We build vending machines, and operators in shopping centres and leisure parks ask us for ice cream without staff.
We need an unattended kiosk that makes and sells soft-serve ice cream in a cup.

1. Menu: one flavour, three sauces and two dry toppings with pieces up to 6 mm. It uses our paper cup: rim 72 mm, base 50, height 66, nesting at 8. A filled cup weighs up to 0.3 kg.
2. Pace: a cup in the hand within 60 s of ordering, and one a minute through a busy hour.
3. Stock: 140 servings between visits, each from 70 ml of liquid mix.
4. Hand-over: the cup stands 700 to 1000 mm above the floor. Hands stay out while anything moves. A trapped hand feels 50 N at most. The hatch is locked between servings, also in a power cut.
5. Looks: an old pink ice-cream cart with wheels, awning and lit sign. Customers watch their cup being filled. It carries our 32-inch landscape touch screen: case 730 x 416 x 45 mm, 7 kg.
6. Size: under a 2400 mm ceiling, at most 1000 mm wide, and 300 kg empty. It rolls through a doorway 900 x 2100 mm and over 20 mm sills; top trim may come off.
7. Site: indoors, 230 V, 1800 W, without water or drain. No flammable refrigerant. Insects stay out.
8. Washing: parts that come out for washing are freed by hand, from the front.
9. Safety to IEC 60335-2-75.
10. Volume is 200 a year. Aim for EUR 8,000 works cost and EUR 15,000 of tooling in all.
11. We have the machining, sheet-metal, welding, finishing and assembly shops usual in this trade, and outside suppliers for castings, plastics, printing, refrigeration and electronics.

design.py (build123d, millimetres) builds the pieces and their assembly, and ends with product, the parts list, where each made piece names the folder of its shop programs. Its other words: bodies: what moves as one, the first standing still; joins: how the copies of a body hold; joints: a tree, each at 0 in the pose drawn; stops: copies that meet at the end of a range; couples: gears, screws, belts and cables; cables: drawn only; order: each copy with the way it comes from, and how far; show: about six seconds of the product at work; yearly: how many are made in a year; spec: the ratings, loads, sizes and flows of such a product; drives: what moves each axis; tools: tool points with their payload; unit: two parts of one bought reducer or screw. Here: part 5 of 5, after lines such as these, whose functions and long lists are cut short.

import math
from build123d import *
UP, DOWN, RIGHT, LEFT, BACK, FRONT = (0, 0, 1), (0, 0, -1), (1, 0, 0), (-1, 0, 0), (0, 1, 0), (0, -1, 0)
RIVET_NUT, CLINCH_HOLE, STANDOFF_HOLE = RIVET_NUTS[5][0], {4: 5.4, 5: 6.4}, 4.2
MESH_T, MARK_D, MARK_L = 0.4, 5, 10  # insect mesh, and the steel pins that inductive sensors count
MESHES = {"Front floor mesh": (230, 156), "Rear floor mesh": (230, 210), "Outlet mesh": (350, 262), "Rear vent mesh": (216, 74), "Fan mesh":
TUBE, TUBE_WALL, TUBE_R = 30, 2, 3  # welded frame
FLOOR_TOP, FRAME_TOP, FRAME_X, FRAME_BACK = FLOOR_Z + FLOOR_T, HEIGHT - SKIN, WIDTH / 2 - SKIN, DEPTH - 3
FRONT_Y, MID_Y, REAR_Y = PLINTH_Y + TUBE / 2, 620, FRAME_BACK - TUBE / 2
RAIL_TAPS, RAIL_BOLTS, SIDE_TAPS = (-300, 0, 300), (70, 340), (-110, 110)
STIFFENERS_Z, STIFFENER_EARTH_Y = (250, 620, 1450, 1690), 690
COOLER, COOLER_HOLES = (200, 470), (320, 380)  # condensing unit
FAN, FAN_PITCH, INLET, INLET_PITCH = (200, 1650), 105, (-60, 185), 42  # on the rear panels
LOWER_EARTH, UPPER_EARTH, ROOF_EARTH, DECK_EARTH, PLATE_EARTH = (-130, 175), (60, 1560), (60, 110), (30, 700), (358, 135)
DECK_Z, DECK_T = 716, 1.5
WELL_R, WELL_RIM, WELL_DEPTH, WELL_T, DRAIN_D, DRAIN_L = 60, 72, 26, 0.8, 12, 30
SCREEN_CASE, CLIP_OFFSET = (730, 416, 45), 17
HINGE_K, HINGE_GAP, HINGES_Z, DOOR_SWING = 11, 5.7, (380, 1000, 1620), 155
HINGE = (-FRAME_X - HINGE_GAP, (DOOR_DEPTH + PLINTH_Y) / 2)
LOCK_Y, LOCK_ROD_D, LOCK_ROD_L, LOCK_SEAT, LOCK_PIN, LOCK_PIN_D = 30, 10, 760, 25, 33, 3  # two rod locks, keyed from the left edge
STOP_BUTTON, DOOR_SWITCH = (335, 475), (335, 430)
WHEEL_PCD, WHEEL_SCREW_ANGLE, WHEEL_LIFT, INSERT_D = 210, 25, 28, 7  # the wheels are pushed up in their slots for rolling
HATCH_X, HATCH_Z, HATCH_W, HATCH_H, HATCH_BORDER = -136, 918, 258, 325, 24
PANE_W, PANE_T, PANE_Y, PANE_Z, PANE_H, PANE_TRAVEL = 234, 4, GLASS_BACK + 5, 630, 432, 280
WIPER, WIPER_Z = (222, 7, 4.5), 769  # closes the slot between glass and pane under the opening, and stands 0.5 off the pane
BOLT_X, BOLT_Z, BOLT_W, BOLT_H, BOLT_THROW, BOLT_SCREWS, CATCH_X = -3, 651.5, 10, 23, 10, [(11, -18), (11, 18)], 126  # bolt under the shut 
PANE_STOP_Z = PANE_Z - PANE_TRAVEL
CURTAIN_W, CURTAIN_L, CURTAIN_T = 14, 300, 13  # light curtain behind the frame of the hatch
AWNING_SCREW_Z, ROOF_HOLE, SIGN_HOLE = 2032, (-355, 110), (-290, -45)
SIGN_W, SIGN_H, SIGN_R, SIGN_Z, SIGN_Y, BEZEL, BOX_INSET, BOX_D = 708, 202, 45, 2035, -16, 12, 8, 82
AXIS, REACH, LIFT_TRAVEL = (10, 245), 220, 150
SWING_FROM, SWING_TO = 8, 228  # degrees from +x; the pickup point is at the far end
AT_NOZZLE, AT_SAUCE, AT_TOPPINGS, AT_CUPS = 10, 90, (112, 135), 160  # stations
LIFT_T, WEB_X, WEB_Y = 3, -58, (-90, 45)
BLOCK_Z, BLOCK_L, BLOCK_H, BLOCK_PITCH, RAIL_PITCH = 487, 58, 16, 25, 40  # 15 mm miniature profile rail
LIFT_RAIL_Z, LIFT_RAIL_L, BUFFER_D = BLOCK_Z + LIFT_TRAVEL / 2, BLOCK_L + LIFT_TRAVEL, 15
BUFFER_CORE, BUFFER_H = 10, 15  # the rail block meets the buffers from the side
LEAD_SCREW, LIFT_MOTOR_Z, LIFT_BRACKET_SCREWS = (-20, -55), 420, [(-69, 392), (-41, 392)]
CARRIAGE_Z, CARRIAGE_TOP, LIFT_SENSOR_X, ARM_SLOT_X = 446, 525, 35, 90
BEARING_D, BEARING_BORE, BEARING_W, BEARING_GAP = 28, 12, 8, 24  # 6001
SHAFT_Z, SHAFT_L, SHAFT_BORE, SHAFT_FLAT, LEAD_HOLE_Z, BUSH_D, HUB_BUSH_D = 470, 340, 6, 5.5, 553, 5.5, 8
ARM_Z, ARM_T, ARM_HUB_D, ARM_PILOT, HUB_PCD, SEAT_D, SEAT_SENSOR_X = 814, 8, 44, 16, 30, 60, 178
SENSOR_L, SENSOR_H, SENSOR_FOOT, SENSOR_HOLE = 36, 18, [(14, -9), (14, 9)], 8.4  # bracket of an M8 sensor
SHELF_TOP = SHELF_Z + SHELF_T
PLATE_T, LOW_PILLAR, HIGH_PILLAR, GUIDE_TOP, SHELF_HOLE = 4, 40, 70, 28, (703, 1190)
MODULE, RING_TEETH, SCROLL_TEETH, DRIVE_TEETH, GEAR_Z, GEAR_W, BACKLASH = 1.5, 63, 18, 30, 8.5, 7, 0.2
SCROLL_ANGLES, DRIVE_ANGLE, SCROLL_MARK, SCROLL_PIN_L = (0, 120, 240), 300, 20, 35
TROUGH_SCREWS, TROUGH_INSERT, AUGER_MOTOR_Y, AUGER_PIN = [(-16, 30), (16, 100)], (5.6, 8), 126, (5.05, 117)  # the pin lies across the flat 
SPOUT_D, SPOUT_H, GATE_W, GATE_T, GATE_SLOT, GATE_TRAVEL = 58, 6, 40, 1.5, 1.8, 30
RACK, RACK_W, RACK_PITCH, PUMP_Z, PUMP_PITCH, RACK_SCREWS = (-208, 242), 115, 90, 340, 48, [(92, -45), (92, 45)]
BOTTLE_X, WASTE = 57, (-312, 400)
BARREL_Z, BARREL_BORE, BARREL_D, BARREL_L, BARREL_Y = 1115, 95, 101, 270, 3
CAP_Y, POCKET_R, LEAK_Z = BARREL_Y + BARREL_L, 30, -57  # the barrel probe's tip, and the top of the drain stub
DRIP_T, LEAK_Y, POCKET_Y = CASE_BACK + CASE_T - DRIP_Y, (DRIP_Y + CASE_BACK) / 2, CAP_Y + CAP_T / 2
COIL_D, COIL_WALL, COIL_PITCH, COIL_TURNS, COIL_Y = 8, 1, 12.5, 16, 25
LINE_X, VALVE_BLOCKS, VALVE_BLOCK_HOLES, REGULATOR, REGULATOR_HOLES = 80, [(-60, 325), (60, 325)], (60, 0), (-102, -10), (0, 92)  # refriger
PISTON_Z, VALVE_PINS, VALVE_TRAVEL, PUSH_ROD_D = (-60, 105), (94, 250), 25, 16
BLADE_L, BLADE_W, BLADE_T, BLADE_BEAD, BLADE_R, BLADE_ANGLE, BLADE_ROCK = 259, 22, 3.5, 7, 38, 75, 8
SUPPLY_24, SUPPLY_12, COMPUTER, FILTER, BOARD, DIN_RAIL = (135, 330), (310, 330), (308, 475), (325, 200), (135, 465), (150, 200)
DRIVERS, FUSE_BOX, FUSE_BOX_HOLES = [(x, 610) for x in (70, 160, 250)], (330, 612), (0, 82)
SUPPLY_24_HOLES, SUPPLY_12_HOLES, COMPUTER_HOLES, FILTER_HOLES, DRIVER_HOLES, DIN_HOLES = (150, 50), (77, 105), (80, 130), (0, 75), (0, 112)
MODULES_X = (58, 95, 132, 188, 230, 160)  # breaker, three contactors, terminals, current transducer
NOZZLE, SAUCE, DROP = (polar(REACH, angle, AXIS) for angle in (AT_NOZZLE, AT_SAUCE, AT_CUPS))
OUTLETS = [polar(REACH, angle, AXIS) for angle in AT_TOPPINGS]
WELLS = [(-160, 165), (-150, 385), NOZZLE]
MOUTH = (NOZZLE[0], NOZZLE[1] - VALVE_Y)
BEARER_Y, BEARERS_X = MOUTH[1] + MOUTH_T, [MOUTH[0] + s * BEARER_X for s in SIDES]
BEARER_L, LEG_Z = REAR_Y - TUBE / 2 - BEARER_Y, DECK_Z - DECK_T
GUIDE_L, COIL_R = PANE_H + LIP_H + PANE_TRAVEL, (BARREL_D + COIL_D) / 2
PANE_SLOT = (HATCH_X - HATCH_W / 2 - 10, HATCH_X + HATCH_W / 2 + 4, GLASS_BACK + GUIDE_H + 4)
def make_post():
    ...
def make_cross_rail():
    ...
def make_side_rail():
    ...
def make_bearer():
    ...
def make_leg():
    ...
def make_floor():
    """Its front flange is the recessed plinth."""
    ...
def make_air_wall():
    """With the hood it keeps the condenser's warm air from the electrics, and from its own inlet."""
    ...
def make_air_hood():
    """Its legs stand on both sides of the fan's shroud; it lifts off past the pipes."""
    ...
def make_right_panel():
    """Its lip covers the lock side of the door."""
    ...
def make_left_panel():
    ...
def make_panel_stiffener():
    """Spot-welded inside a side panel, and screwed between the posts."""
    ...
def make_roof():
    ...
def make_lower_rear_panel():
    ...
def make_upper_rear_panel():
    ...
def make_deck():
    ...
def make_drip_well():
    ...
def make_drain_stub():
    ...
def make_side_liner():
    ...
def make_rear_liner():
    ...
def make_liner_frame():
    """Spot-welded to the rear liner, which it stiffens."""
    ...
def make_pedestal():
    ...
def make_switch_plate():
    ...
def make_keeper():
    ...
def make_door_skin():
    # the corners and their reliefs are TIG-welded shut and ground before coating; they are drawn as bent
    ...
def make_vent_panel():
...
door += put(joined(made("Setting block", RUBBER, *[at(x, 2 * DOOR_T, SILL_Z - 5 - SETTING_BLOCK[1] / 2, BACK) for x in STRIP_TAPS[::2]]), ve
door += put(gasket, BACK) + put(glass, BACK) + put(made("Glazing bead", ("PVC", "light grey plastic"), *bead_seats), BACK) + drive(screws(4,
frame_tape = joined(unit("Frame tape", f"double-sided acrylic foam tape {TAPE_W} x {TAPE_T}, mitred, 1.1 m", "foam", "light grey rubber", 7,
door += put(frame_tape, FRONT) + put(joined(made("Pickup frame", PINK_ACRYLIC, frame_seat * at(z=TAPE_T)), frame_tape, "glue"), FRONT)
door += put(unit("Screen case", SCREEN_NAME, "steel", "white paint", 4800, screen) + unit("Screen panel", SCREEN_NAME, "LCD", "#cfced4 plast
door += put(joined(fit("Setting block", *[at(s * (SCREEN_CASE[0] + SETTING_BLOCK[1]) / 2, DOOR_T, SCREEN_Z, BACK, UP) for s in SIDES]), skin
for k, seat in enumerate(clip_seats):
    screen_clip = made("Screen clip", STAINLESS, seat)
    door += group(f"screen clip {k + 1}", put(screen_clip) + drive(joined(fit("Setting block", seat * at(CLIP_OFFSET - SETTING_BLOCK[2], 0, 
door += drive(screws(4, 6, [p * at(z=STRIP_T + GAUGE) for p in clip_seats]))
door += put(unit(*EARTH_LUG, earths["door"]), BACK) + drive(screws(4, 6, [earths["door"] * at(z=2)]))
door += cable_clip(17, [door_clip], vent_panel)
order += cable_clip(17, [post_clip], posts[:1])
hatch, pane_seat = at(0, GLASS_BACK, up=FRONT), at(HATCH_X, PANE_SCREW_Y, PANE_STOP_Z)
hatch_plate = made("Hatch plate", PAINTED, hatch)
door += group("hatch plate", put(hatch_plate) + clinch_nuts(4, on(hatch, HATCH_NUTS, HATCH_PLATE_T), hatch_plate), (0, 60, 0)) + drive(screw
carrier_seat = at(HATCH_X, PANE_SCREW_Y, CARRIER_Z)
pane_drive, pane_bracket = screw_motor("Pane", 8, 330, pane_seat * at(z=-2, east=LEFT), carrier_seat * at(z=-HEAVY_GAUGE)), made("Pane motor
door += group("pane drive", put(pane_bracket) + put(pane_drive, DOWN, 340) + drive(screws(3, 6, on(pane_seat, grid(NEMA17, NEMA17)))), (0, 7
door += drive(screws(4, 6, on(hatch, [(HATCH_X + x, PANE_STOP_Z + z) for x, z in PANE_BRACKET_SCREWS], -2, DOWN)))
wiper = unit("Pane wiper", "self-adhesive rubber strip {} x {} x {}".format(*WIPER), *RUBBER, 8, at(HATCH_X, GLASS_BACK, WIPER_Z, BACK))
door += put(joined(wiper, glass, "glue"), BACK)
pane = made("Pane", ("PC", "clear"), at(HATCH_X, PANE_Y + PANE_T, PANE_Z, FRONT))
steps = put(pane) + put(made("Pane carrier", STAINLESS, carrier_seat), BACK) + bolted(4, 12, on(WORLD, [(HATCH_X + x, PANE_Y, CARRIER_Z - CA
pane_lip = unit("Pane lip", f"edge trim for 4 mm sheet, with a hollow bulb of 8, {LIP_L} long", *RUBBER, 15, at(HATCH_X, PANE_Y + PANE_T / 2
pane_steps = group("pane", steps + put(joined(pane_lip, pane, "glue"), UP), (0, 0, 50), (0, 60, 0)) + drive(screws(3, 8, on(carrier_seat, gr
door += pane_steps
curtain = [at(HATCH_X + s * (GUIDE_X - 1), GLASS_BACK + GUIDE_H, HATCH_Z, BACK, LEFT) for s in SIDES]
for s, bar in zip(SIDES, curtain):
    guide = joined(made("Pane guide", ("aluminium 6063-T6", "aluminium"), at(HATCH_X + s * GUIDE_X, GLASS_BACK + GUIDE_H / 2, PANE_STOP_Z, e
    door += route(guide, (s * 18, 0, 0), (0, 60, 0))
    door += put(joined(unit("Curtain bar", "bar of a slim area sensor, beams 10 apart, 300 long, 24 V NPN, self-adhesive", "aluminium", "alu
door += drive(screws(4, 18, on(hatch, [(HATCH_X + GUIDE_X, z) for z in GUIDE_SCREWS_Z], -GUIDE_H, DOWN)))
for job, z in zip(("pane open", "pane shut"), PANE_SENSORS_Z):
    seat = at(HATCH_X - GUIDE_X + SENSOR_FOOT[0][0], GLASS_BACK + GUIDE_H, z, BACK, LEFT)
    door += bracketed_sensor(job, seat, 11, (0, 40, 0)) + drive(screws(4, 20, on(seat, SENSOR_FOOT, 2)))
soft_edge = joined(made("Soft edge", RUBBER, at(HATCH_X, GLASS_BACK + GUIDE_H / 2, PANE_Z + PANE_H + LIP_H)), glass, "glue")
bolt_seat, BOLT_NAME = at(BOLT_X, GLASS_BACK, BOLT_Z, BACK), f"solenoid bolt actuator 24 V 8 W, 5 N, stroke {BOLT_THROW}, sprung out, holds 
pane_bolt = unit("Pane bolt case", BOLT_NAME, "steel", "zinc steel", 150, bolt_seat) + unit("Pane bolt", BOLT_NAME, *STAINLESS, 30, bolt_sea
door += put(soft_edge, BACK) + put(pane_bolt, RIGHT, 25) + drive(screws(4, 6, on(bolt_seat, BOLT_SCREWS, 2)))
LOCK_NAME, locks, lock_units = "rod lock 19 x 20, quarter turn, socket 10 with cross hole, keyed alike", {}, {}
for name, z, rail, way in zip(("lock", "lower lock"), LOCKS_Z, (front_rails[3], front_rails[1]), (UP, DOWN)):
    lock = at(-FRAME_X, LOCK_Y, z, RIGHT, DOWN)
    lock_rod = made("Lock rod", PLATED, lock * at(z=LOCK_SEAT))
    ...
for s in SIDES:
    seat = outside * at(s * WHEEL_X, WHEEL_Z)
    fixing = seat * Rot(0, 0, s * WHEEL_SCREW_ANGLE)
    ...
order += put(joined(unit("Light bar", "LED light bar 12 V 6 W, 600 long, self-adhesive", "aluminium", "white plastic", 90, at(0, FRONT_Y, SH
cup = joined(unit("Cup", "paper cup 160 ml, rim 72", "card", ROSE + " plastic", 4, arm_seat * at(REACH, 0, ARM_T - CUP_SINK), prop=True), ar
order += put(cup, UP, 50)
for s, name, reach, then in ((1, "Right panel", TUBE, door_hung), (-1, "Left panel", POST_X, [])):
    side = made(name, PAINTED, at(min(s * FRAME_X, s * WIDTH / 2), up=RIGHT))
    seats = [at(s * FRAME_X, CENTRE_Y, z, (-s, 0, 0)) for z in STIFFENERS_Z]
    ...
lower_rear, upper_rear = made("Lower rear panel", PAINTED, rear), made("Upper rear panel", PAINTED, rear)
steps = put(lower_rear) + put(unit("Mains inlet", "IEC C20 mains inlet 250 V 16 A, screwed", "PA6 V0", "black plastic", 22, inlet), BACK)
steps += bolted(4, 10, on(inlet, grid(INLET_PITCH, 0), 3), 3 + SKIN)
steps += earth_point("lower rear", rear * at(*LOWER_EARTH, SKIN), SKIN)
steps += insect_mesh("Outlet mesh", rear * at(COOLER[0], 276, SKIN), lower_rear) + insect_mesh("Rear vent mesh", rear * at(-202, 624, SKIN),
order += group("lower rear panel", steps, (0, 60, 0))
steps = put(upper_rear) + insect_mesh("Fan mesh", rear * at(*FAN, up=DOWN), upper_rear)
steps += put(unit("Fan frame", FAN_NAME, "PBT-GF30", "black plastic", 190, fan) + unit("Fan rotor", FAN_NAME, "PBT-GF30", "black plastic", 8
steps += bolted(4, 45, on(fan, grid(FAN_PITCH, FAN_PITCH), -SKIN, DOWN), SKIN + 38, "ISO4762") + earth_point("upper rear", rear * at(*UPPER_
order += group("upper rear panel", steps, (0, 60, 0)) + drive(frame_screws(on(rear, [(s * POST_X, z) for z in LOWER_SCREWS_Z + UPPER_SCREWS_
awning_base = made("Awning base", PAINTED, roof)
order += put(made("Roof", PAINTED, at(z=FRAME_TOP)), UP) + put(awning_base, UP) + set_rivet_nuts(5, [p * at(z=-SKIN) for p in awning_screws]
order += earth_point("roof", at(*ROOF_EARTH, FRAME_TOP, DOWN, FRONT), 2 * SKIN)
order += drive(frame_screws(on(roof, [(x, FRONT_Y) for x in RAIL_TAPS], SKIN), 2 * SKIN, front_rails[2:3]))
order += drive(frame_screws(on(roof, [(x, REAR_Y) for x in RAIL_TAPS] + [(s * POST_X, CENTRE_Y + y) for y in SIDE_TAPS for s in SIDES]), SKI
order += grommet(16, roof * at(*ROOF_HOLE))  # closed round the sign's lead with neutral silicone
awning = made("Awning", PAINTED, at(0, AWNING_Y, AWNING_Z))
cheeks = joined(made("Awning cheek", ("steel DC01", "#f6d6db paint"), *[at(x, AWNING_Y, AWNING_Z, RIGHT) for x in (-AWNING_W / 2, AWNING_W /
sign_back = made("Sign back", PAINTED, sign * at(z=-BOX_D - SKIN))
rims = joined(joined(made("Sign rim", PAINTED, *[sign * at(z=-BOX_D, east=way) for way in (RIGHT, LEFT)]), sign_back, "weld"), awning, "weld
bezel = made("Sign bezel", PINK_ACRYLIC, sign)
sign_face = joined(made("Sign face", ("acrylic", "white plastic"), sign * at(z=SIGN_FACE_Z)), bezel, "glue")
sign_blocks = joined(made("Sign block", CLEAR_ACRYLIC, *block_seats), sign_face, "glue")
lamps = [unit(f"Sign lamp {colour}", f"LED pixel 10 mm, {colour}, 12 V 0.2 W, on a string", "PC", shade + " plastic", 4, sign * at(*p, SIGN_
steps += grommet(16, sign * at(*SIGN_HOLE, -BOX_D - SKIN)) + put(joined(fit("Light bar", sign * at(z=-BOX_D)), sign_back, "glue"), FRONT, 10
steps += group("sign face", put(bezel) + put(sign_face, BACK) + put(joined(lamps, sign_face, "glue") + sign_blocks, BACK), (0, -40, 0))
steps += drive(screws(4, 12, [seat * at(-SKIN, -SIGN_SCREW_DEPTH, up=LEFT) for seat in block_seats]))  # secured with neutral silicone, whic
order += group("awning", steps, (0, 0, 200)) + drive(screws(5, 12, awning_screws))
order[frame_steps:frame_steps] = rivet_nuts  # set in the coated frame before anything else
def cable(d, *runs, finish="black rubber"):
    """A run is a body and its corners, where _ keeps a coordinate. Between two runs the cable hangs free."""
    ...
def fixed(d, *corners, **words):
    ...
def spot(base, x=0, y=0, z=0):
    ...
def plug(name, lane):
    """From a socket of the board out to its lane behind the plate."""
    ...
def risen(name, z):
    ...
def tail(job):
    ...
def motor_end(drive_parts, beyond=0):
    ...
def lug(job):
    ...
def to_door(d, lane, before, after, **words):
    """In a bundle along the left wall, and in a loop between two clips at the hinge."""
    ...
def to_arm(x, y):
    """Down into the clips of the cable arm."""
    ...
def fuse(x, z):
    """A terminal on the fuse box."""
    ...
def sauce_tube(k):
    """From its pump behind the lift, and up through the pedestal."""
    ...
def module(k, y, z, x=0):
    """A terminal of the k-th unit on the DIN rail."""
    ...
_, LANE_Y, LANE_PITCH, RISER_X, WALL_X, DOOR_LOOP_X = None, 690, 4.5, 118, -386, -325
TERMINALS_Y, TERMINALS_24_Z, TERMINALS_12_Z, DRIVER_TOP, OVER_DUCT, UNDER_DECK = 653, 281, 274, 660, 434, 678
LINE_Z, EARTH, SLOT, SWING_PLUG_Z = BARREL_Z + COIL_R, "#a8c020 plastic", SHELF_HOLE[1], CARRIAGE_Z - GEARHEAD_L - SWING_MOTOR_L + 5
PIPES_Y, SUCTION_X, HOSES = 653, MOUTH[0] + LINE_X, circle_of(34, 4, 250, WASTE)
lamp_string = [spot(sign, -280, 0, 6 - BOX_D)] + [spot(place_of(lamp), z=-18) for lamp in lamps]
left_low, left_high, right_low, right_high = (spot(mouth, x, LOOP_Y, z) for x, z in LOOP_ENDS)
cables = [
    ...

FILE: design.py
    fixed(3.5, module(4, 678.5, -32, -15), (_, 715, _), (RAIL_TAPS[0], _, 175), (_, _, FLOOR_TOP + TUBE + 2), lug("frame")[1], finish=EARTH),
    fixed(3.5, module(4, 678.5, -32), (_, FRAME_BACK - 2, _), (-190, _, LOWER_EARTH[1]), lug("lower rear")[1], finish=EARTH),
    fixed(3.5, module(4, 678.5, -38, -19), (_, 700, _), (-320, _, 130), (_, lug("plate")[1][1], _), lug("plate")[1], finish=EARTH),
    fixed(3.5, module(4, 678.5, 38, 0), (_, DECK_EARTH[1], _), (-245, _, 380), (_, _, LEG_Z - 2), lug("deck")[1], finish=EARTH),
    fixed(3.5, module(4, 678.5, 38, -19), (_, 700, _), (WALL_X, _, _), (_, 620, _), (_, _, STIFFENERS_Z[1]), *lug("Left panel"), finish=EARTH),
    fixed(3.5, module(4, 678.5, 38, 19), (_, 704, _), (6, _, _), (_, _, OVER_DUCT), (-WALL_X, 620, _), (_, _, STIFFENERS_Z[1]), *lug("Right panel"), finish=EARTH),
    fixed(3.5, module(4, 678.5, 38, 13), (_, 708, _), (6, _, _), (_, _, OVER_DUCT), (RISER_X + 8, _, _), (_, _, UPPER_EARTH[1]), (_, FRAME_BACK - 2, _), lug("upper rear")[1], finish=EARTH),
    fixed(3.5, module(4, 678.5, 38, 7), (_, 700, _), (6, _, _), (_, _, OVER_DUCT), (RISER_X + 8, _, _), (_, _, FRAME_TOP - 2), *lug("roof"), finish=EARTH),
    to_door(3.5, 2, [module(4, 678.5, 32, -18), (_, 742, _)], [(_, _, clip_rows[0] - 12), (-60, _, _), *lug("door")], finish=EARTH),
    # 24 V and the stop chain
    fixed(5.5, (-MODULES_X[1], TERMINALS_Y, TERMINALS_24_Z), (_, 675, _), module(1, 675, 42)),
    fixed(4, module(1, 690.5, 32), (_, 716, _), (_, _, 400), (-10, _, _), (_, _, OVER_DUCT), (STOP_BUTTON[0], 620, _), (_, _, STOP_BUTTON[1]), spot(switches, *STOP_BUTTON, -45)),
    fixed(3, spot(switches, STOP_BUTTON[0], STOP_BUTTON[1] - 6, -45), (_, 115, _), (_, _, DOOR_SWITCH[1]), spot(switches, *DOOR_SWITCH, -25)),
    fixed(5.5, *plug("supply", 4), (_, _, 300), (-213, _, _), (_, _, 232), module(4, 678.5, 32, 17)),
    *[fixed(4, module(4, 678.5, 32, 8 - 8 * k), (_, 752 + 5 * k, _), (_, _, 545), (-x - 24, _, _), (_, 660, _), (_, _, z - 50)) for k, (x, z) in enumerate(DRIVERS)],
    *[fixed(3, *plug(name, -1), (_, _, 360), (9 - MODULES_X[k], _, 290), module(k, _, 42, 9)) for k, name in ((2, "beater contactor"), (3, "compressor contactor"))],
    # 12 V and data
    fixed(5.5, (-FUSE_BOX[0], TERMINALS_Y, TERMINALS_12_Z), (_, 710, _), (_, _, FUSE_BOX[1] - 25), fuse(0, -25)),
    fixed(4, fuse(18, -25), (_, 700, _), (_, _, COMPUTER[1] + 45), (_, 682, _)),
    fixed(3, *plug("computer", -5), (55 - COMPUTER[0], _, _)),
    to_door(5, 0, [fuse(-18, 25), (_, 735, _)], [(_, _, 1450), (-SCREEN_CASE[0] / 2, _, _)]),
    to_door(5, 1, [(-348, 673, COMPUTER[1] + 59)], [(_, _, 1480), (-SCREEN_CASE[0] / 2, _, _)]),
    fixed(4, fuse(18, 25), (_, 730, _), (RISER_X - 8, _, _), (_, _, 1525), (_, 110, _), (320, _, _), (_, _, 1297), (_, FRONT_Y, _), (300, _, _)),
    fixed(4, fuse(0, 25), (_, 736, _), (RISER_X - 8, _, _), (_, _, 1810), (ROOF_HOLE[0], _, _), (*ROOF_HOLE, _), (_, _, 1910), (SIGN_HOLE[0], _, _),
          (_, _, SIGN_Z + SIGN_HOLE[1]), (_, 35, _), (_, _, SIGN_Z), (_, SIGN_Y + BOX_D - 6, _)),
    *[fixed(3.2, a, (_, SIGN_Y + 28, _), (b[0], _, b[2]), b, finish="white plastic") for a, b in zip(lamp_string, lamp_string[1:])],
    # Steppers
    *[fixed(3, *plug(name + " driver", -2 - k), (_, _, 530 + 4 * k), (-x, _, _), (_, 652, _), (_, _, z - 50)) for k, (name, (x, z)) in enumerate(zip(("lift", "swing", "pane"), DRIVERS))],
    fixed(5, (-DRIVERS[0][0], 645, DRIVER_TOP), (_, _, UNDER_DECK), (50, _, _), (_, 560, _), (_, _, 440), (150, _, _), (_, 135, _), (_, _, LIFT_MOTOR_Z - 43), (lift_seat.position.X, _, _), spot(lift_seat, 0, -26.2, -43)),
    cable(5, ("cabinet", (-DRIVERS[1][0], 655, DRIVER_TOP), (_, _, UNDER_DECK), (80, _, _), *to_arm(-1.8, 0)[1:], (_, _, 518), (_, 238, 492), (_, _, 478)), ("lift", spot(axis, 50, 0, SWING_PLUG_Z), spot(axis, 33.2, 0, SWING_PLUG_Z))),
    to_door(5, 3, [(-DRIVERS[2][0], 650, DRIVER_TOP), (_, _, 690), (_, 690, _), (-300, _, _)], [(_, _, PANE_STOP_Z - 45), (HATCH_X - 26.2, _, _)]),
    # Sensors and pumps under the deck and on the door
    cable(3, ("cabinet", *plug("swing home", 0), (92, _, _), *to_arm(2.4, -1.4), (_, _, 580), (100, 252, 565), (_, _, 555)), ("lift", (66, tail("swing home")[1], 478), (tail("swing home")[0], _, _), tail("swing home"))),
    cable(2.5, ("cabinet", *plug("seat", 1), (98, _, _), *to_arm(2.4, 1.5), (_, _, 645), (110, 275, 635), (_, _, 625)), ("lift", spot(axis, 75, 35, LEAD_HOLE_Z), spot(axis, 55, 28, LEAD_HOLE_Z)),
          ("swing", *[spot(swung, *p) for p in ((0, -20, LEAD_HOLE_Z - 0.9), (0, 1.5, LEAD_HOLE_Z - 0.9), (0, 0, ARM_Z + ARM_T + 7), (ARM_SLOT_X, 0, ARM_Z + ARM_T + 7), (ARM_SLOT_X, 0, ARM_Z - SENSOR_H))], tail("seat"))),
    fixed(3, *plug("lift home", 2), (160, _, _), (_, tail("lift home")[1], _), (_, _, 390), (tail("lift home")[0], _, _), tail("lift home")),
    fixed(3, *plug("beater load", 12), (_, _, 146), (-MODULES_X[5], _, _), (_, 682, _), module(5, _, -42)),
    *[fixed(4, *plug(f"pump {k + 1}", 6 - k), (WALL_X - 5 + 5 * k, _, _), (_, _, FLOOR_TOP + PUMP_Z), (_, RACK[1] + y, _), spot(rack, -38, y, PUMP_Z)) for k, y in enumerate(RACK_ROW)],
    *[to_door(3, 4 + k, [*plug(job, 1 - k), (-245, _, _)], [(_, _, tail(job)[2]), tail(job)]) for k, job in enumerate(("pane open", "pane shut"))],
    to_door(3, 6, [*plug("pickup", 3), (-245, _, _)], [(_, _, 702), (PANE_SLOT[0] + 5, _, _), (_, _, 728), (_, 30, 740), (curtain[0].position.X, _, 756), spot(curtain[0], 0, -CURTAIN_L / 2, CURTAIN_T / 2)]),
    cable(3, ("door", spot(curtain[0], 0, CURTAIN_L / 2, CURTAIN_T / 2), (_, _, HATCH_Z + CURTAIN_L / 2 + 10), (curtain[1].position.X, _, _), (_, _, HATCH_Z + CURTAIN_L / 2))),
    to_door(3, 7, [*plug("pane bolt", 2), (-245, _, _)], [(_, _, 265), (80, _, _), (_, 25, BOLT_Z), (BOLT_X + 54, _, _)]),
    # Shelf
    *[fixed(4, *risen(f"auger {k + 1}", SLOT), (OUTLETS[k][0], _, _), (_, _, motor_end(parts, 25)[2]), motor_end(parts, 25), motor_end(parts)) for k, parts in enumerate(auger_drives)],  # each with a plug at its motor, pulled by hand
    fixed(4, *risen("release", SLOT), (-107, _, _), (_, _, 1155), (_, 290, _), (-70, _, _), (_, 163, _), motor_end(release_drive, 20), motor_end(release_drive)),
    fixed(3, *risen("scroll turn", SLOT), (tail("scroll turn")[0], _, _), (_, _, SHELF_TOP + 8), (_, DROP[1], _), tail("scroll turn")),
    fixed(3, *risen("turret index", SLOT), (-260, _, _), (_, tail("turret index")[1], 1202), (tail("turret index")[0], _, _), tail("turret index")),
    fixed(3, *risen("cup supply", SLOT), (-315, _, _), (_, _, SHELF_TOP + SENSOR_H), (_, DROP[1], _), tail("cup supply")),
    fixed(4, *risen("turret", SLOT), (-325, _, _), (_, _, motor_end(turret_drive)[2]), motor_end(turret_drive, 36), motor_end(turret_drive)),
    # Freezer and fan
    *[fixed(4, *risen(name, valve.position.Z), (valve.position.X, _, _), spot(valve, z=40)) for name, valve in (("barrel valve", barrel_valve), ("hopper valve", hopper_valve))],
    fixed(3, *risen("barrel probe", BARREL_Z), (70, _, _), (_, barrel_probe.position.Y, _), spot(barrel_probe, z=70)),
    fixed(3, *risen("head", 1505), (95, _, _), (_, tail("head")[1], _), (_, _, BARREL_Z), tail("head")),
    fixed(4, *risen("valve", 1515), (_, NOZZLE[1], _), (_, _, eye.position.Z - 45), spot(eye, -48, 0, -45)),
    fixed(3, *risen("mix probe", 1545), (_, place_of(probe[0]).position.Y, _), (MOUTH[0], _, _), spot(place_of(probe[0]), z=18)),
    fixed(3, *risen("fan", FAN[1] - 40), (_, 765, _), (FAN[0] - 60, _, _)),
    # Refrigerant, in two branches between a tee in the liquid line and a tee in the suction line; all cold pipes and valves are lagged, but only the longest sleeve is drawn
    # Barrel: its valve opens when the barrel probe passes -5 C, and shuts when the beater's current shows that the ice cream is stiff
    fixed(COOLER_LIQUID, spot(cooler, 13 - COOLER_W / 2, COOLER_D / 2, 80), (_, 712, _), (148, _, _), (_, _, 1484), (_, 645, _), (_, _, barrel_valve.position.Z + 20), finish="copper"),
    fixed(COIL_D, (MOUTH[0] - LINE_X, 650, barrel_valve.position.Z - 20), (_, _, LINE_Z), (_, MOUTH[1] + COIL_Y, _), (MOUTH[0], _, _), finish="copper"),
    fixed(COIL_D, spot(mouth, 0, COIL_Y + COIL_TURNS * COIL_PITCH, COIL_R), (SUCTION_X, _, _), (_, PIPES_Y, _), (_, _, BARREL_Z), finish="copper"),
    fixed(COOLER_SUCTION, (SUCTION_X, PIPES_Y, BARREL_Z), (_, _, 455), (COOLER[0] + COOLER_W / 2 - 13, 728, _), (_, _, FLOOR_TOP + 140), (_, COOLER[1] + COOLER_D / 2, _), finish="copper"),
    fixed(28, (SUCTION_X, PIPES_Y, BARREL_Z), (_, _, 490), finish="black foam"),
    # Hopper: its valve follows the mix probe between +2 and +4 C, and the regulator keeps both coils above the mix's freezing point
    fixed(COOLER_LIQUID, (148, 690, 1484), (hopper_valve.position.X, _, _), (_, 645, _), (_, _, hopper_valve.position.Z + 20), finish="copper"),
    fixed(COIL_D, spot(hopper_valve, 24, 0, 17), (BEARERS_X[1], _, _), (_, _, right_low[2] + 70), (right_low[0], PIPES_Y + 10, right_low[2]), right_low, finish="copper"),
    fixed(COIL_D, right_high, (_, PIPES_Y, _), (_, _, 1498), (left_high[0], _, _), (_, _, left_high[2]), left_high, finish="copper"),
    fixed(COIL_D, left_low, (_, PIPES_Y, _), (_, _, regulator.position.Z + 40), finish="copper"),
    fixed(COIL_D, (left_low[0], PIPES_Y, regulator.position.Z - 40), (_, _, 880), (SUCTION_X, _, _), finish="copper"),
    # Sauce tubes of 8 bore, which take 0.6 bar for 100 ml/min of sauce at 2 Pa s, and drain hoses
    *[fixed(11, spot(rack, 14, y - 9, PUMP_Z - 32), (_, _, 400), (RACK[0] + BOTTLE_X, RACK[1] + y, 350), (_, _, FLOOR_TOP + 8), finish="white plastic") for y in RACK_ROW],
    *[sauce_tube(k) for k in range(3)],
    *[fixed(14, (*well, DECK_Z - WELL_DEPTH - DRAIN_L), (_, _, 612), (*into, 575), (_, _, 345), finish="light grey rubber") for well, into in zip(WELLS, HOSES)],
    fixed(14, spot(mouth, 0, LEAK_Y, LEAK_Z - DRAIN_L), (_, _, 1009), (_, 690, 926), (_, _, 660), (60, 480, 620), (HOSES[3][0], _, 590), (*HOSES[3], 500), (_, _, 345), finish="light grey rubber"),
]

def copies(name, piece):
    return [place * piece for place in places[name]]


if __name__ == "__main__":
    assembly = Compound(children=[
        *copies("Floor", make_floor()),  # Floor
        *copies("Post", make_post()),  # Post
        *copies("Cross rail", make_cross_rail()),  # Cross rail
        *copies("Side rail", make_side_rail()),  # Side rail
        *copies("Leg", make_leg()),  # Leg
        *copies("Bearer", make_bearer()),  # Bearer
        *copies("Hinge frame leaf", make_hinge_leaf(1)),  # Hinge frame leaf
        *copies("Weld nut", make_nut(12, 19, 10)),  # Weld nut
        *copies("Front floor mesh", make_bar(*MESHES["Front floor mesh"], MESH_T)),  # Front floor mesh
        *copies("Rear floor mesh", make_bar(*MESHES["Rear floor mesh"], MESH_T)),  # Rear floor mesh
        *copies("Castor fork", make_castor_fork()),  # Castor fork
        *copies("Castor wheel", make_turned_part((10.1, -19.9), (22, -19.9), (22, -15), (72, -15), (80, -10), (80, 10), (72, 15), (22, 15), (22, 19.9), (10.1, 19.9))),  # Castor wheel
        *copies("Rivet nut M8", make_rivet_nut(8)),  # Rivet nut M8
        *copies("Hexagon bolt M8x20", make_screw("ISO4017", 8, 20)),  # Hexagon bolt M8x20
        *copies("Levelling foot", make_levelling_foot()),  # Levelling foot
        *copies("Foot lock nut", make_nut(12, 18, 10.8)),  # Foot lock nut
        *copies("Condenser", make_condensing_unit_frame()),  # Condenser
        *copies("Compressor", make_condensing_unit_compressor()),  # Compressor
        *copies("Condenser fan", make_condensing_unit_fan()),  # Condenser fan
        *copies("Condenser pipes", make_condensing_unit_pipes()),  # Condenser pipes
        *copies("Air wall", make_air_wall()),  # Air wall
        *copies("Rivet nut M5", make_rivet_nut(5)),  # Rivet nut M5
        *copies("Grommet 16", make_grommet(16)),  # Grommet 16
        *copies("Button screw M5x12", make_screw("ISO7380", 5, 12)),  # Button screw M5x12
        *copies("Air hood", make_air_hood()),  # Air hood
        *copies("Sauce rack", make_sauce_rack()),  # Sauce rack
        *copies("Sauce pump", make_sauce_pump()),  # Sauce pump
        *copies("Button screw M4x10", make_screw("ISO7380", 4, 10)),  # Button screw M4x10
        *copies("Nyloc nut M4", make_nyloc_nut(4, 7, 3.2, 5)),  # Nyloc nut M4
        *copies("Sauce bottle", make_sauce_bottle()),  # Sauce bottle
        *copies("Waste can", make_waste_can()),  # Waste can
        *copies("Electrics plate", make_electrics_plate()),  # Electrics plate
        *copies("Rivet nut M4", make_rivet_nut(4)),  # Rivet nut M4
        *copies("Earth lug", make_earth_lug()),  # Earth lug
        *copies("Nut M4", make_nut(4, 7, 3.2)),  # Nut M4
        *copies("Board standoff", make_turned_part((3, 0), (STANDOFF_HOLE, 0), (STANDOFF_HOLE, 12), (3, 12))),  # Board standoff
        *copies("Power supply 24 V", make_power_supply(215, 115, SUPPLY_24_HOLES, 4)),  # Power supply 24 V
        *copies("Button screw M4x6", make_screw("ISO7380", 4, 6)),  # Button screw M4x6
        *copies("Power supply 12 V", make_power_supply(97, 129, SUPPLY_12_HOLES, 3)),  # Power supply 12 V
        *copies("Button screw M3x4", make_screw("ISO7380", 3, 4)),  # Button screw M3x4
        *copies("Computer", make_cased_unit(110, 118, 45, COMPUTER_HOLES, 12)),  # Computer
        *copies("Fuse box", make_cased_unit(56, 70, 30, FUSE_BOX_HOLES)),  # Fuse box
        *copies("Mains filter", make_cased_unit(50, 62, 30, FILTER_HOLES)),  # Mains filter
        *copies("Stepper driver", make_cased_unit(76, 100, 34, DRIVER_HOLES, 6)),  # Stepper driver
        *copies("DIN rail", make_din_rail()),  # DIN rail
        *copies("Button screw M4x12", make_screw("ISO7380", 4, 12)),  # Button screw M4x12
        *copies("Breaker", make_din_module(36, 68)),  # Breaker
        *copies("Contactor", make_din_module(36, 60)),  # Contactor
        *copies("Terminal block", make_din_module(46, 48)),  # Terminal block
        *copies("Current transducer", make_din_module(18, 60)),  # Current transducer
        *copies("Controller board", make_controller_board()),  # Controller board
        *copies("Button screw M3x6", make_screw("ISO7380", 3, 6)),  # Button screw M3x6
        *copies("Lift column", make_lift_column()),  # Lift column
        *copies("Lift rail", make_profile_rail()),  # Lift rail
        *copies("Rail block", make_rail_block()),  # Rail block
        *copies("Button screw M3x10", make_screw("ISO7380", 3, 10)),  # Button screw M3x10
        *copies("Lift buffer", make_turned_part((BUFFER_CORE, 0), (BUFFER_D, 0), (BUFFER_D, BUFFER_H), (BUFFER_CORE, BUFFER_H))),  # Lift buffer
        *copies("Lift buffer core", make_turned_part((0, -10), (4, -10), (4, 0), (BUFFER_CORE, 0), (BUFFER_CORE, BUFFER_H), (0, BUFFER_H))),  # Lift buffer core
        *copies("Lift motor", make_stepper()),  # Lift motor
        *copies("Lift lead screw", make_motor_shaft(8, 43.9, 200)),  # Lift lead screw
        *copies("Lift lead nut", make_lead_nut()),  # Lift lead nut
        *copies("Lift carriage", make_lift_carriage()),  # Lift carriage
        *copies("Button screw M3x8", make_screw("ISO7380", 3, 8)),  # Button screw M3x8
        *copies("Swing shaft", make_swing_shaft()),  # Swing shaft
        *copies("E-clip", make_e_clip()),  # E-clip
        *copies("Bearing inner ring", make_turned_part((BEARING_BORE, 0), (17.1, 0), (17.1, BEARING_W), (BEARING_BORE, BEARING_W))),  # Bearing inner ring
        *copies("Bearing outer ring", make_turned_part((17.2, 0.3), (23, 0.3), (23, 0), (BEARING_D, 0), (BEARING_D, BEARING_W), (23, BEARING_W), (23, 7.7), (17.2, 7.7))),  # Bearing outer ring
        *copies("Bearing spacer", make_bearing_spacer()),  # Bearing spacer
        *copies("Shaft spacer", make_shaft_spacer()),  # Shaft spacer
        *copies("Swing housing", make_swing_housing()),  # Swing housing
        *copies("Bearing cap", make_bearing_cap()),  # Bearing cap
        *copies("Grooved pin", make_grooved_pin(4, 20)),  # Grooved pin
        *copies("Shaft bush", make_lead_bush(BUSH_D)),  # Shaft bush
        *copies("Stop collar", make_stop_collar()),  # Stop collar
        *copies("Cap screw M5x30", make_screw("ISO4762", 5, 30)),  # Cap screw M5x30
        *copies("Button screw M3x12", make_screw("ISO7380", 3, 12)),  # Button screw M3x12
        *copies("Swing motor", make_geared_stepper()),  # Swing motor
        *copies("Swing motor shaft", make_motor_shaft(BEARING_BORE, 29.9, 21, SHAFT_FLAT)),  # Swing motor shaft
        *copies("Cap screw M5x16", make_screw("ISO4762", 5, 16)),  # Cap screw M5x16
        *copies("Nyloc nut M5", make_nyloc_nut(5, 8, 4.7, 6.2)),  # Nyloc nut M5
        *copies("Coupling", make_coupling()),  # Coupling
        *copies("Set screw M6x10", make_screw("ISO4026", 6, 10)),  # Set screw M6x10
        *copies("Set screw M4x8", make_screw("ISO4026", 4, 8)),  # Set screw M4x8
        *copies("Optical sensor", make_turned_part((0, 0), (8, 0), (8, SENSOR_L), (0, SENSOR_L))),  # Optical sensor
        *copies("Inductive sensor", make_turned_part((0, 0), (8, 0), (8, SENSOR_L), (0, SENSOR_L))),  # Inductive sensor
        *copies("Sensor nut", make_nut(8, 13, 4)),  # Sensor nut
        *copies("Clinch nut M5", make_clinch_nut(5, 8.7)),  # Clinch nut M5
        *copies("Lift motor bracket", make_lift_motor_bracket()),  # Lift motor bracket
        *copies("Cable arm", make_cable_arm()),  # Cable arm
        *copies("Button screw M5x10", make_screw("ISO7380", 5, 10)),  # Button screw M5x10
        *copies("Cable clip 9", make_cable_clip(9)),  # Cable clip 9
        *copies("Button screw M5x16", make_screw("ISO7380", 5, 16)),  # Button screw M5x16
        *copies("Deck", make_deck()),  # Deck
        *copies("Drip well", make_drip_well()),  # Drip well
        *copies("Drain stub", make_drain_stub()),  # Drain stub
        *copies("Deck collar", make_deck_collar()),  # Deck collar
        *copies("Arm", make_arm()),  # Arm
        *copies("Arm hub", make_arm_hub()),  # Arm hub
        *copies("Hub bush", make_lead_bush(HUB_BUSH_D)),  # Hub bush
        *copies("Sensor bracket", make_sensor_bracket()),  # Sensor bracket
        *copies("Pedestal", make_pedestal()),  # Pedestal
        *copies("Rear liner", make_rear_liner()),  # Rear liner
        *copies("Liner frame", make_liner_frame()),  # Liner frame
        *copies("Deck kerb", make_deck_kerb()),  # Deck kerb
        *copies("Sauce arm", make_sauce_arm()),  # Sauce arm
        *copies("Sauce nozzle", make_sauce_nozzle()),  # Sauce nozzle
        *copies("Grommet 40", make_grommet(40)),  # Grommet 40
        *copies("Barrel", make_barrel()),  # Barrel
        *copies("Evaporator", make_evaporator()),  # Evaporator
        *copies("Freezer front", make_freezer_front()),  # Freezer front
        *copies("Mouth ring", make_mouth_ring()),  # Mouth ring
        *copies("Barrel cap", make_barrel_cap()),  # Barrel cap
        *copies("Drip ring", make_drip_ring()),  # Drip ring
        *copies("Barrel probe", make_barrel_probe()),  # Barrel probe
        *copies("Feed neck", make_feed_neck()),  # Feed neck
        *copies("Hopper floor", make_hopper_floor()),  # Hopper floor
        *copies("Hopper wall", make_hopper_wall()),  # Hopper wall
        *copies("Hopper coil", make_hopper_coil()),  # Hopper coil
        *copies("Freezer back", make_freezer_back()),  # Freezer back
        *copies("Freezer base", make_freezer_base()),  # Freezer base
        *copies("Freezer hood", make_freezer_hood()),  # Freezer hood
        *copies("Clinch stud M5x15", make_clinch_stud(5, 15)),  # Clinch stud M5x15
        *copies("Clinch stud M4x12", make_clinch_stud(4, 12)),  # Clinch stud M4x12
        *copies("Weld stud M8x45", make_weld_stud(8, 45)),  # Weld stud M8x45
        *copies("Pipe bush", make_turned_part((7.7, -3), (11.9, -3), (11.9, 0), (16, 0), (16, 2), (7.7, 2))),  # Pipe bush
        *copies("Insulation", make_foam()),  # Insulation
        *copies("Rear seal", make_rear_seal()),  # Rear seal
        *copies("Expansion valve block", make_cased_unit(48, 40, 40, VALVE_BLOCK_HOLES)),  # Expansion valve block
        *copies("Pressure regulator", make_cased_unit(30, 80, 45, REGULATOR_HOLES)),  # Pressure regulator
        *copies("Gearbox wheel", make_gearbox_wheel()),  # Gearbox wheel
        *copies("Gearbox worm", make_gearbox_worm()),  # Gearbox worm
        *copies("Beater motor", make_beater_motor()),  # Beater motor
        *copies("Beater motor shaft", make_beater_motor_shaft()),  # Beater motor shaft
        *copies("Gearbox housing", make_gearbox_housing()),  # Gearbox housing
        *copies("Drive shaft", make_drive_shaft()),  # Drive shaft
        *copies("Drive key", make_parallel_key()),  # Drive key
        *copies("Circlip", make_circlip()),  # Circlip
        *copies("Gearbox stud", make_turned_part((0, -50), (6.8, -50), (8, -49.4), (8, 0), (0, 0))),  # Gearbox stud
        *copies("Nyloc nut M8", make_nyloc_nut(8, 13, 6.8, 9.2)),  # Nyloc nut M8
        *copies("Hexagon bolt M6x16", make_screw("ISO4017", 6, 16)),  # Hexagon bolt M6x16
        *copies("Beater shaft", make_beater_shaft()),  # Beater shaft
        *copies("Beater spider", make_beater_spider()),  # Beater spider
        *copies("Blade stop", make_blade_stop()),  # Blade stop
        *copies("Beater flight", make_beater_flight()),  # Beater flight
        *copies("Scraper blade", make_scraper_blade()),  # Scraper blade
        *copies("Piston", make_piston()),  # Piston
        *copies("Nose ring", make_o_ring(14, 2)),  # Nose ring
        *copies("Piston ring", make_o_ring(20, 3)),  # Piston ring
        *copies("Head", make_head()),  # Head
        *copies("Head ring", make_o_ring(100, 3)),  # Head ring
        *copies("Valve seat", make_valve_seat()),  # Valve seat
        *copies("Seat ring", make_o_ring(22, 2)),  # Seat ring
        *copies("Star plate", make_star_plate()),  # Star plate
        *copies("Star stud", make_turned_part((0, -25), (3.1, -25), (4, -24.5), (4, 0), (0, 0))),  # Star stud
        *copies("Star nut", make_turned_part((4, 0), (8, 0), (8, 5.2), (16, 5.2), (16, 9.2), (4, 9.2))),  # Star nut
        *copies("Valve actuator", make_actuator_body()),  # Valve actuator
        *copies("Valve push rod", make_actuator_rod()),  # Valve push rod
        *copies("Piston pin", make_detent_pin()),  # Piston pin
        *copies("Valve bracket", make_valve_bracket()),  # Valve bracket
        *copies("Head nut", make_turned_part((8, 0), (16, 0), (16, 10.4), (32, 10.4), (32, 18.4), (8, 18.4))),  # Head nut
        *copies("Cap screw M6x35", make_screw("ISO4762", 6, 35)),  # Cap screw M6x35
        *copies("Flange nut", make_nut(6, 10, 6, 14.2)),  # Flange nut
        *copies("Feed tube", make_feed_tube()),  # Feed tube
        *copies("Feed ring", make_o_ring(15, 2)),  # Feed ring
        *copies("Hopper lid", make_hopper_lid()),  # Hopper lid
        *copies("Mix probe", make_turned_part((0, -250), (5, -250), (5, -18), (8, -18), (8, 0), (16, 0), (16, 18), (0, 18))),  # Mix probe
        *copies("Shelf", make_shelf()),  # Shelf
        *copies("Auger bracket", make_auger_bracket()),  # Auger bracket
        *copies("Auger housing", make_auger_housing()),  # Auger housing
        *copies("Auger motor", make_worm_motor()),  # Auger motor
        *copies("Auger motor shaft", make_worm_motor_shaft()),  # Auger motor shaft
        *copies("Auger", make_auger()),  # Auger
        *copies("Feeder insert", make_turned_part((4, -TROUGH_INSERT[1]), (TROUGH_INSERT[0], -TROUGH_INSERT[1]), (TROUGH_INSERT[0], 0), (4, 0))),  # Feeder insert
        *copies("Feeder screw", make_turned_part((0, -12), (4, -12), (4, 0), (8, 0), (8, 5.5), (16, 5.5), (16, 9.5), (0, 9.5))),  # Feeder screw
        *copies("Topping chute", make_topping_chute()),  # Topping chute
        *copies("Bin spout", make_bin_spout()),  # Bin spout
        *copies("Bin gate", make_bin_gate()),  # Bin gate
        *copies("Bin foot", make_bin_foot()),  # Bin foot
        *copies("Bin tube", make_bin_tube()),  # Bin tube
        *copies("Bin lid", make_bin_lid()),  # Bin lid
        *copies("Release motor", make_worm_motor()),  # Release motor
        *copies("Release motor shaft", make_worm_motor_shaft()),  # Release motor shaft
        *copies("Drive pinion", make_drive_pinion()),  # Drive pinion
        *copies("Ring gear", make_ring_gear()),  # Ring gear
        *copies("Scroll", make_scroll()),  # Scroll
        *copies("Mark pin", make_grooved_pin(MARK_D, MARK_L)),  # Mark pin
        *copies("Release plate", make_release_plate()),  # Release plate
        *copies("Button screw M4x8", make_screw("ISO7380", 4, 8)),  # Button screw M4x8
        *copies("Cup throat", make_cup_throat()),  # Cup throat
        *copies("Scroll pin", make_turned_part((0, -11), (6, -11), (6, 0), (8, 0), (8, SCROLL_PIN_L), (13, SCROLL_PIN_L), (13, 40.5), (0, 40.5))),  # Scroll pin
        *copies("Nyloc nut M6", make_nyloc_nut(6, 10, 5.2, 7)),  # Nyloc nut M6
        *copies("Pillar M5x40", make_pillar(LOW_PILLAR, False)),  # Pillar M5x40
        *copies("Pillar M5x70", make_pillar(HIGH_PILLAR, True)),  # Pillar M5x70
        *copies("Turret motor", make_worm_motor()),  # Turret motor
        *copies("Turret motor shaft", make_worm_motor_shaft()),  # Turret motor shaft
        *copies("Cup table", make_cup_table()),  # Cup table
        *copies("Cup funnel", make_cup_funnel()),  # Cup funnel
        *copies("Turret guide", make_turret_guide()),  # Turret guide
        *copies("Button screw M5x40", make_screw("ISO7380", 5, 40)),  # Button screw M5x40
        *copies("Turret disc", make_turret_disc()),  # Turret disc
        *copies("Cup tube", make_cup_tube()),  # Cup tube
        *copies("Turret hub", make_turret_hub()),  # Turret hub
        *copies("Set screw M5x10", make_screw("ISO4026", 5, 10)),  # Set screw M5x10
        *copies("Turret lid", make_turret_lid()),  # Turret lid
        *copies("Wheel hub", make_wheel_hub()),  # Wheel hub
        *copies("Side liner", make_side_liner()),  # Side liner
        *copies("Switch plate", make_switch_plate()),  # Switch plate
        *copies("Stop button", make_turned_part((0, -45), (20, -45), (20, -12), (22, -12), (22, 0), (29.5, 0), (29.5, 11), (18, 11), (18, 20), (40, 20), (40, 34), (30, 39), (0, 39))),  # Stop button
        *copies("Stop button nut", make_nut(22, 27, 5)),  # Stop button nut
        *copies("Door switch", make_turned_part((0, -25), (10, -25), (10, -12), (12, -12), (12, 0), (18, 0), (18, 36), (8, 36), (8, 52), (0, 52))),  # Door switch
        *copies("Door switch nut", make_nut(12, 17, 5)),  # Door switch nut
        *copies("Door seal", make_door_seal()),  # Door seal
        *copies("Door skin", make_door_skin()),  # Door skin
        *copies("Vent panel", make_vent_panel()),  # Vent panel
        *copies("Door mesh", make_bar(*MESHES["Door mesh"], MESH_T)),  # Door mesh
        *copies("Hinge door leaf", make_hinge_leaf(-1)),  # Hinge door leaf
        *copies("Tapping strip", make_tapping_strip()),  # Tapping strip
        *copies("Lock lug", make_lock_lug()),  # Lock lug
        *copies("Lock rod", make_lock_rod()),  # Lock rod
        *copies("Lock cam", make_lock_cam()),  # Lock cam
        *copies("Lock barrel", make_lock_barrel()),  # Lock barrel
        *copies("Lock plug", make_lock_plug()),  # Lock plug
        *copies("Lock pin", make_spring_pin(LOCK_PIN_D, 16)),  # Lock pin
        *copies("Window gasket", make_window_gasket()),  # Window gasket
        *copies("Window", make_window_glass()),  # Window
        *copies("Setting block", make_setting_block()),  # Setting block
        *copies("Glazing bead", make_glazing_bead()),  # Glazing bead
        *copies("Lock nut", make_nut(19, 22, 3)),  # Lock nut
        *copies("Frame tape", make_frame_tape()),  # Frame tape
        *copies("Pickup frame", make_pickup_frame()),  # Pickup frame
        *copies("Screen case", make_screen_case()),  # Screen case
        *copies("Screen panel", make_bar(694, 378, 3)),  # Screen panel
        *copies("Screen clip", make_screen_clip()),  # Screen clip
        *copies("Cable clip 17", make_cable_clip(17)),  # Cable clip 17
        *copies("Hatch plate", make_hatch_plate()),  # Hatch plate
        *copies("Clinch nut M4", make_clinch_nut(4, 7.9)),  # Clinch nut M4
        *copies("Pane motor", make_stepper()),  # Pane motor
        *copies("Pane lead screw", make_motor_shaft(8, 43.9, 330)),  # Pane lead screw
        *copies("Pane lead nut", make_lead_nut()),  # Pane lead nut
        *copies("Pane motor bracket", make_pane_motor_bracket()),  # Pane motor bracket
        *copies("Pane wiper", make_bar(*WIPER)),  # Pane wiper
        *copies("Pane", make_pane()),  # Pane
        *copies("Pane carrier", make_pane_carrier()),  # Pane carrier
        *copies("Pane guide", make_pane_guide()),  # Pane guide
        *copies("Button screw M4x18", make_screw("ISO7380", 4, 18)),  # Button screw M4x18
        *copies("Button screw M4x20", make_screw("ISO7380", 4, 20)),  # Button screw M4x20
        *copies("Soft edge", make_soft_edge()),  # Soft edge
        *copies("Pane lip", make_pane_lip()),  # Pane lip
        *copies("Curtain bar", make_bar(CURTAIN_W, CURTAIN_L, CURTAIN_T)),  # Curtain bar
        *copies("Pane bolt case", make_bolt_case()),  # Pane bolt case
        *copies("Pane bolt", make_bolt_tongue()),  # Pane bolt
        *copies("Wheel disc", make_wheel_disc()),  # Wheel disc
        *copies("Wheel spokes", make_wheel_spokes()),  # Wheel spokes
        *copies("Wheel insert", make_turned_part((6, -12), (INSERT_D, -12), (INSERT_D, 0), (6, 0))),  # Wheel insert
        *copies("Wheel screw", make_turned_part((0, -12), (6, -12), (6, 0), (12, 0), (12, 10), (24, 10), (24, 15), (0, 15))),  # Wheel screw
        *copies("Keeper", make_keeper()),  # Keeper
        *copies("Light bar", make_bar(600, 16, 6)),  # Light bar
        *copies("Cup", make_cup()),  # Cup
        *copies("Right panel", make_right_panel()),  # Right panel
        *copies("Panel stiffener", make_panel_stiffener()),  # Panel stiffener
        *copies("Weld stud M4x10", make_weld_stud(4, 10)),  # Weld stud M4x10
        *copies("Left panel", make_left_panel()),  # Left panel
        *copies("Lower rear panel", make_lower_rear_panel()),  # Lower rear panel
        *copies("Mains inlet", make_mains_inlet()),  # Mains inlet
        *copies("Upper rear panel", make_upper_rear_panel()),  # Upper rear panel
        *copies("Outlet mesh", make_bar(*MESHES["Outlet mesh"], MESH_T)),  # Outlet mesh
        *copies("Rear vent mesh", make_bar(*MESHES["Rear vent mesh"], MESH_T)),  # Rear vent mesh
        *copies("Fan mesh", make_bar(*MESHES["Fan mesh"], MESH_T)),  # Fan mesh
        *copies("Fan frame", make_fan_frame()),  # Fan frame
        *copies("Fan rotor", make_fan_rotor()),  # Fan rotor
        *copies("Cap screw M4x45", make_screw("ISO4762", 4, 45)),  # Cap screw M4x45
        *copies("Awning base", make_awning_base()),  # Awning base
        *copies("Roof", make_roof()),  # Roof
        *copies("Awning", make_awning()),  # Awning
        *copies("Awning cheek", make_awning_cheek()),  # Awning cheek
        *copies("Sign back", make_sign_back()),  # Sign back
        *copies("Sign rim", make_sign_rim()),  # Sign rim
        *copies("Sign bezel", make_sign_bezel()),  # Sign bezel
        *copies("Sign face", make_sign_face()),  # Sign face
        *copies("Sign block", make_sign_block()),  # Sign block
        *copies("Sign lamp amber", make_sign_lamp()),  # Sign lamp amber
        *copies("Sign lamp blue", make_sign_lamp()),  # Sign lamp blue
        *copies("Sign lamp red", make_sign_lamp()),  # Sign lamp red
        *copies("Sign lamp green", make_sign_lamp()),  # Sign lamp green
    ])


def hinge(name, on_body, point, way, **words):
    return {"name": name, "type": "hinge", "on": on_body, "moves": name, "at": list(point), "axis": list(way), **words}


def slide(name, on_body, point, travel, way=UP, **words):
    return {"name": name, "type": "slide", "on": on_body, "moves": name, "at": list(point), "axis": list(way), "range": sorted((0, travel)), **words}


bodies = {
    "cabinet": floor,
    "lift": runner + carriage + carriage_screws + lift_drive[2:] + lift_nut_screws + outer + spacer + housing + cap + stop_pin + housing_screws + swing_drive[:1] + copies_in(swing_motor_screws + swing_home),
    "lift screw": lift_drive[1:2],
    "swing": shaft + shaft_bush + clips + inner + sleeve + stop_collar + finger + swing_drive[1:] + coupling + coupling_screws + copies_in(arm_steps) + cup,
    "beater": copies_in(beater) + wheel + drive_shaft + drive_key + circlip,
    **{f"blade {k + 1}": [name] for k, name in enumerate(blades)},
    "beater rotor": worm + beater_drive[1:],
    "valve": piston + piston_rings + valve_drive[1:] + piston_pin,
    "release": pinion + pinion_screw + release_drive[1:],
    "ring gear": ring_gear,
    **{f"scroll {k + 1}": [name] + scroll_mark[k:] for k, name in enumerate(scrolls)},
    "turret": copies_in(turret) + turret_drive[1:],
    **{f"auger {k + 1}": names for k, names in enumerate(augers)},
    **{f"gate {k + 1}": [name] for k, name in enumerate(gates)},
    **locks,
    "pane": copies_in(pane_steps) + pane_drive[2:],
    "pane screw": pane_drive[1:2],
    "pane bolt": pane_bolt[1:],
}
bodies["door"] = [name for name in copies_in(door) if name not in sum(bodies.values(), [])]
SWING_RANGE = [SWING_FROM - AT_NOZZLE, SWING_TO - AT_NOZZLE]

product = {
    "name": "Soft-serve ice cream vending robot",
    "yearly": 200,
    "pieces": pieces,
    "bodies": bodies,
    "joins": joins,

    "joints": [
        slide("lift", "cabinet", (AXIS[0] + WEB_X, AXIS[1], BLOCK_Z), LIFT_TRAVEL),
        hinge("lift screw", "cabinet", lift_seat.position, UP),
        # Pushed past its range, the arm meets the shut door; the finger and its pin only keep the lead from winding up
        hinge("swing", "lift", (*AXIS, CARRIAGE_TOP), UP, range=SWING_RANGE),
        hinge("beater", "cabinet", gearbox.position, BACK),
        *[hinge(f"blade {k + 1}", "beater", spot(place_of(name), z=BLADE_L / 2), BACK, slack=True) for k, name in enumerate(blades)],
        hinge("beater rotor", "cabinet", motor_seat.position, UP),
        slide("valve", "cabinet", valve_axis.position, VALVE_TRAVEL),
        hinge("release", "cabinet", pinion_seat.position, UP),
        hinge("ring gear", "cabinet", release.position, UP),
        *[hinge(f"scroll {k + 1}", "cabinet", seat.position, UP) for k, seat in enumerate(scroll_seats)],
        hinge("turret", "cabinet", table.position, UP),
        *[hinge(f"auger {k + 1}", "cabinet", place_of(names[0]).position, BACK) for k, names in enumerate(augers)],
        *[slide(f"gate {k + 1}", "cabinet", place_of(name).position, GATE_TRAVEL, BACK, holds_by=[name, spouts[k]]) for k, name in enumerate(gates)],
        # The door opens until a wheel meets the left panel, and lifts off its pins only with the awning taken away
        hinge("door", "cabinet", (*HINGE, HINGES_Z[1]), DOWN, range=[0, DOOR_SWING], after=dict.fromkeys(locks, 90), lifts_off=True, holds_by="hand"),
        *[hinge(name, "door", place_of(parts[0]).position, RIGHT, range=[0, 90], holds_by=parts) for name, parts in lock_units.items()],
        slide("pane bolt", "door", spot(bolt_seat, z=BOLT_H), BOLT_THROW, RIGHT),
        slide("pane", "door", carrier_seat.position, -PANE_TRAVEL, after={"pane bolt": BOLT_THROW}),
        hinge("pane screw", "door", pane_seat.position, UP),
    ],
    "stops": [
        *[{"joint": "lift", "at": end, "between": runner + [name]} for end, name in zip((0, LIFT_TRAVEL), buffers)],
        *[{"joint": "valve", "at": end, "between": valve_drive} for end in (0, VALVE_TRAVEL)],
        *[{"joint": f"gate {k + 1}", "at": end, "between": [name, spouts[k]]} for k, name in enumerate(gates) for end in (0, GATE_TRAVEL)],
        *[{"joint": "pane bolt", "at": end, "between": pane_bolt} for end in (0, BOLT_THROW)],
        {"joint": "pane", "at": 0, "between": pane_lip + soft_edge},
        {"joint": "pane", "at": -PANE_TRAVEL, "between": pane + pane_bracket},
    ],
    "couples": [
        {"follows": "lift screw", "drive": "lift", "ratio": -360 / 4, "between": lift_drive[1:], "unit": True},
        {"follows": "pane screw", "drive": "pane", "ratio": -360 / 8, "between": pane_drive[1:], "unit": True},
        {"follows": "beater rotor", "drive": "beater", "ratio": 15, "between": worm + wheel, "unit": True},
        {"follows": "ring gear", "drive": "release", "ratio": -DRIVE_TEETH / RING_TEETH, "between": ring_gear + pinion},
        *[{"follows": f"scroll {k + 1}", "drive": "ring gear", "ratio": -RING_TEETH / SCROLL_TEETH, "between": [name] + ring_gear} for k, name in enumerate(scrolls)],
    ],
    "drives": [
        {"joint": "lift", "by": lift_drive[:2], "rated": 100, "peak": 200, "speed": 80},
        {"joint": "swing", "by": swing_drive, "rated": 3.2, "peak": 6.4, "speed": 90},
        {"joint": "beater", "by": beater_drive, "rated": 23, "peak": 41, "speed": 1120},
        {"joint": "valve", "by": valve_drive, "rated": 300, "peak": 300, "speed": 20},
        {"joint": "release", "by": release_drive, "rated": 1.8, "peak": 3, "speed": 144},
        {"joint": "turret", "by": turret_drive, "rated": 3.5, "peak": 5, "speed": 48},
        *[{"joint": f"auger {k + 1}", "by": names, "rated": 1, "peak": 2, "speed": 288} for k, names in enumerate(auger_drives)],
        {"joint": "pane", "by": pane_drive[:2], "rated": 30, "peak": 30, "speed": 100},
        {"joint": "pane bolt", "by": pane_bolt, "rated": 5, "peak": 5, "speed": 100},
    ],
    "tools": [{"on": arm[0], "at": [*NOZZLE, ARM_Z + ARM_T], "payload_kg": 0.3}],
    "cables": cables,
    "order": order,
    # The beater turns clockwise as seen from the front: blades edge first, flights pushing toward the head
    "show": [
        {"light": True, "seconds": 0.3},
        {"move": {"swing": AT_CUPS - AT_NOZZLE, "lift": LIFT_TRAVEL - 2, "turret": 90}, "seconds": 1.9},
        {"move": {"release": 360 * SCROLL_TEETH / DRIVE_TEETH}, "seconds": 1.5},
        {"move": {"swing": 0, "beater": 720}, "seconds": 1.7},
        {"move": {"valve": VALVE_TRAVEL, "lift": 110, "beater": 1800}, "seconds": 1.3},
        {"move": {"valve": 0, "lift": 60, "beater": 2880}, "seconds": 1.3},
        {"move": {"swing": AT_SAUCE - AT_NOZZLE}, "seconds": 1},
        {"move": {"swing": AT_TOPPINGS[0] - AT_NOZZLE, "auger 1": 240}, "seconds": 0.7},
        {"move": {"swing": AT_TOPPINGS[1] - AT_NOZZLE, "auger 2": 240}, "seconds": 0.7},
        {"move": {"swing": SWING_RANGE[1], "lift": 2}, "seconds": 1.1},
        {"move": {"pane bolt": BOLT_THROW}, "seconds": 0.2},
        {"move": {"pane": 2 - PANE_TRAVEL}, "seconds": 2.8},
    ],
    "spec": {
        "grams": 230000,
        "volts": 230,
        "watts": 1800,
        "flows": [{"of": "milk", "bar": 0.5, "in": list(spot(feed, z=-25)), "out": list(spot(star, z=-3)), "open": {"valve": VALVE_TRAVEL}, "shut": {"valve": 0}, "bore": 8}],
    },
}
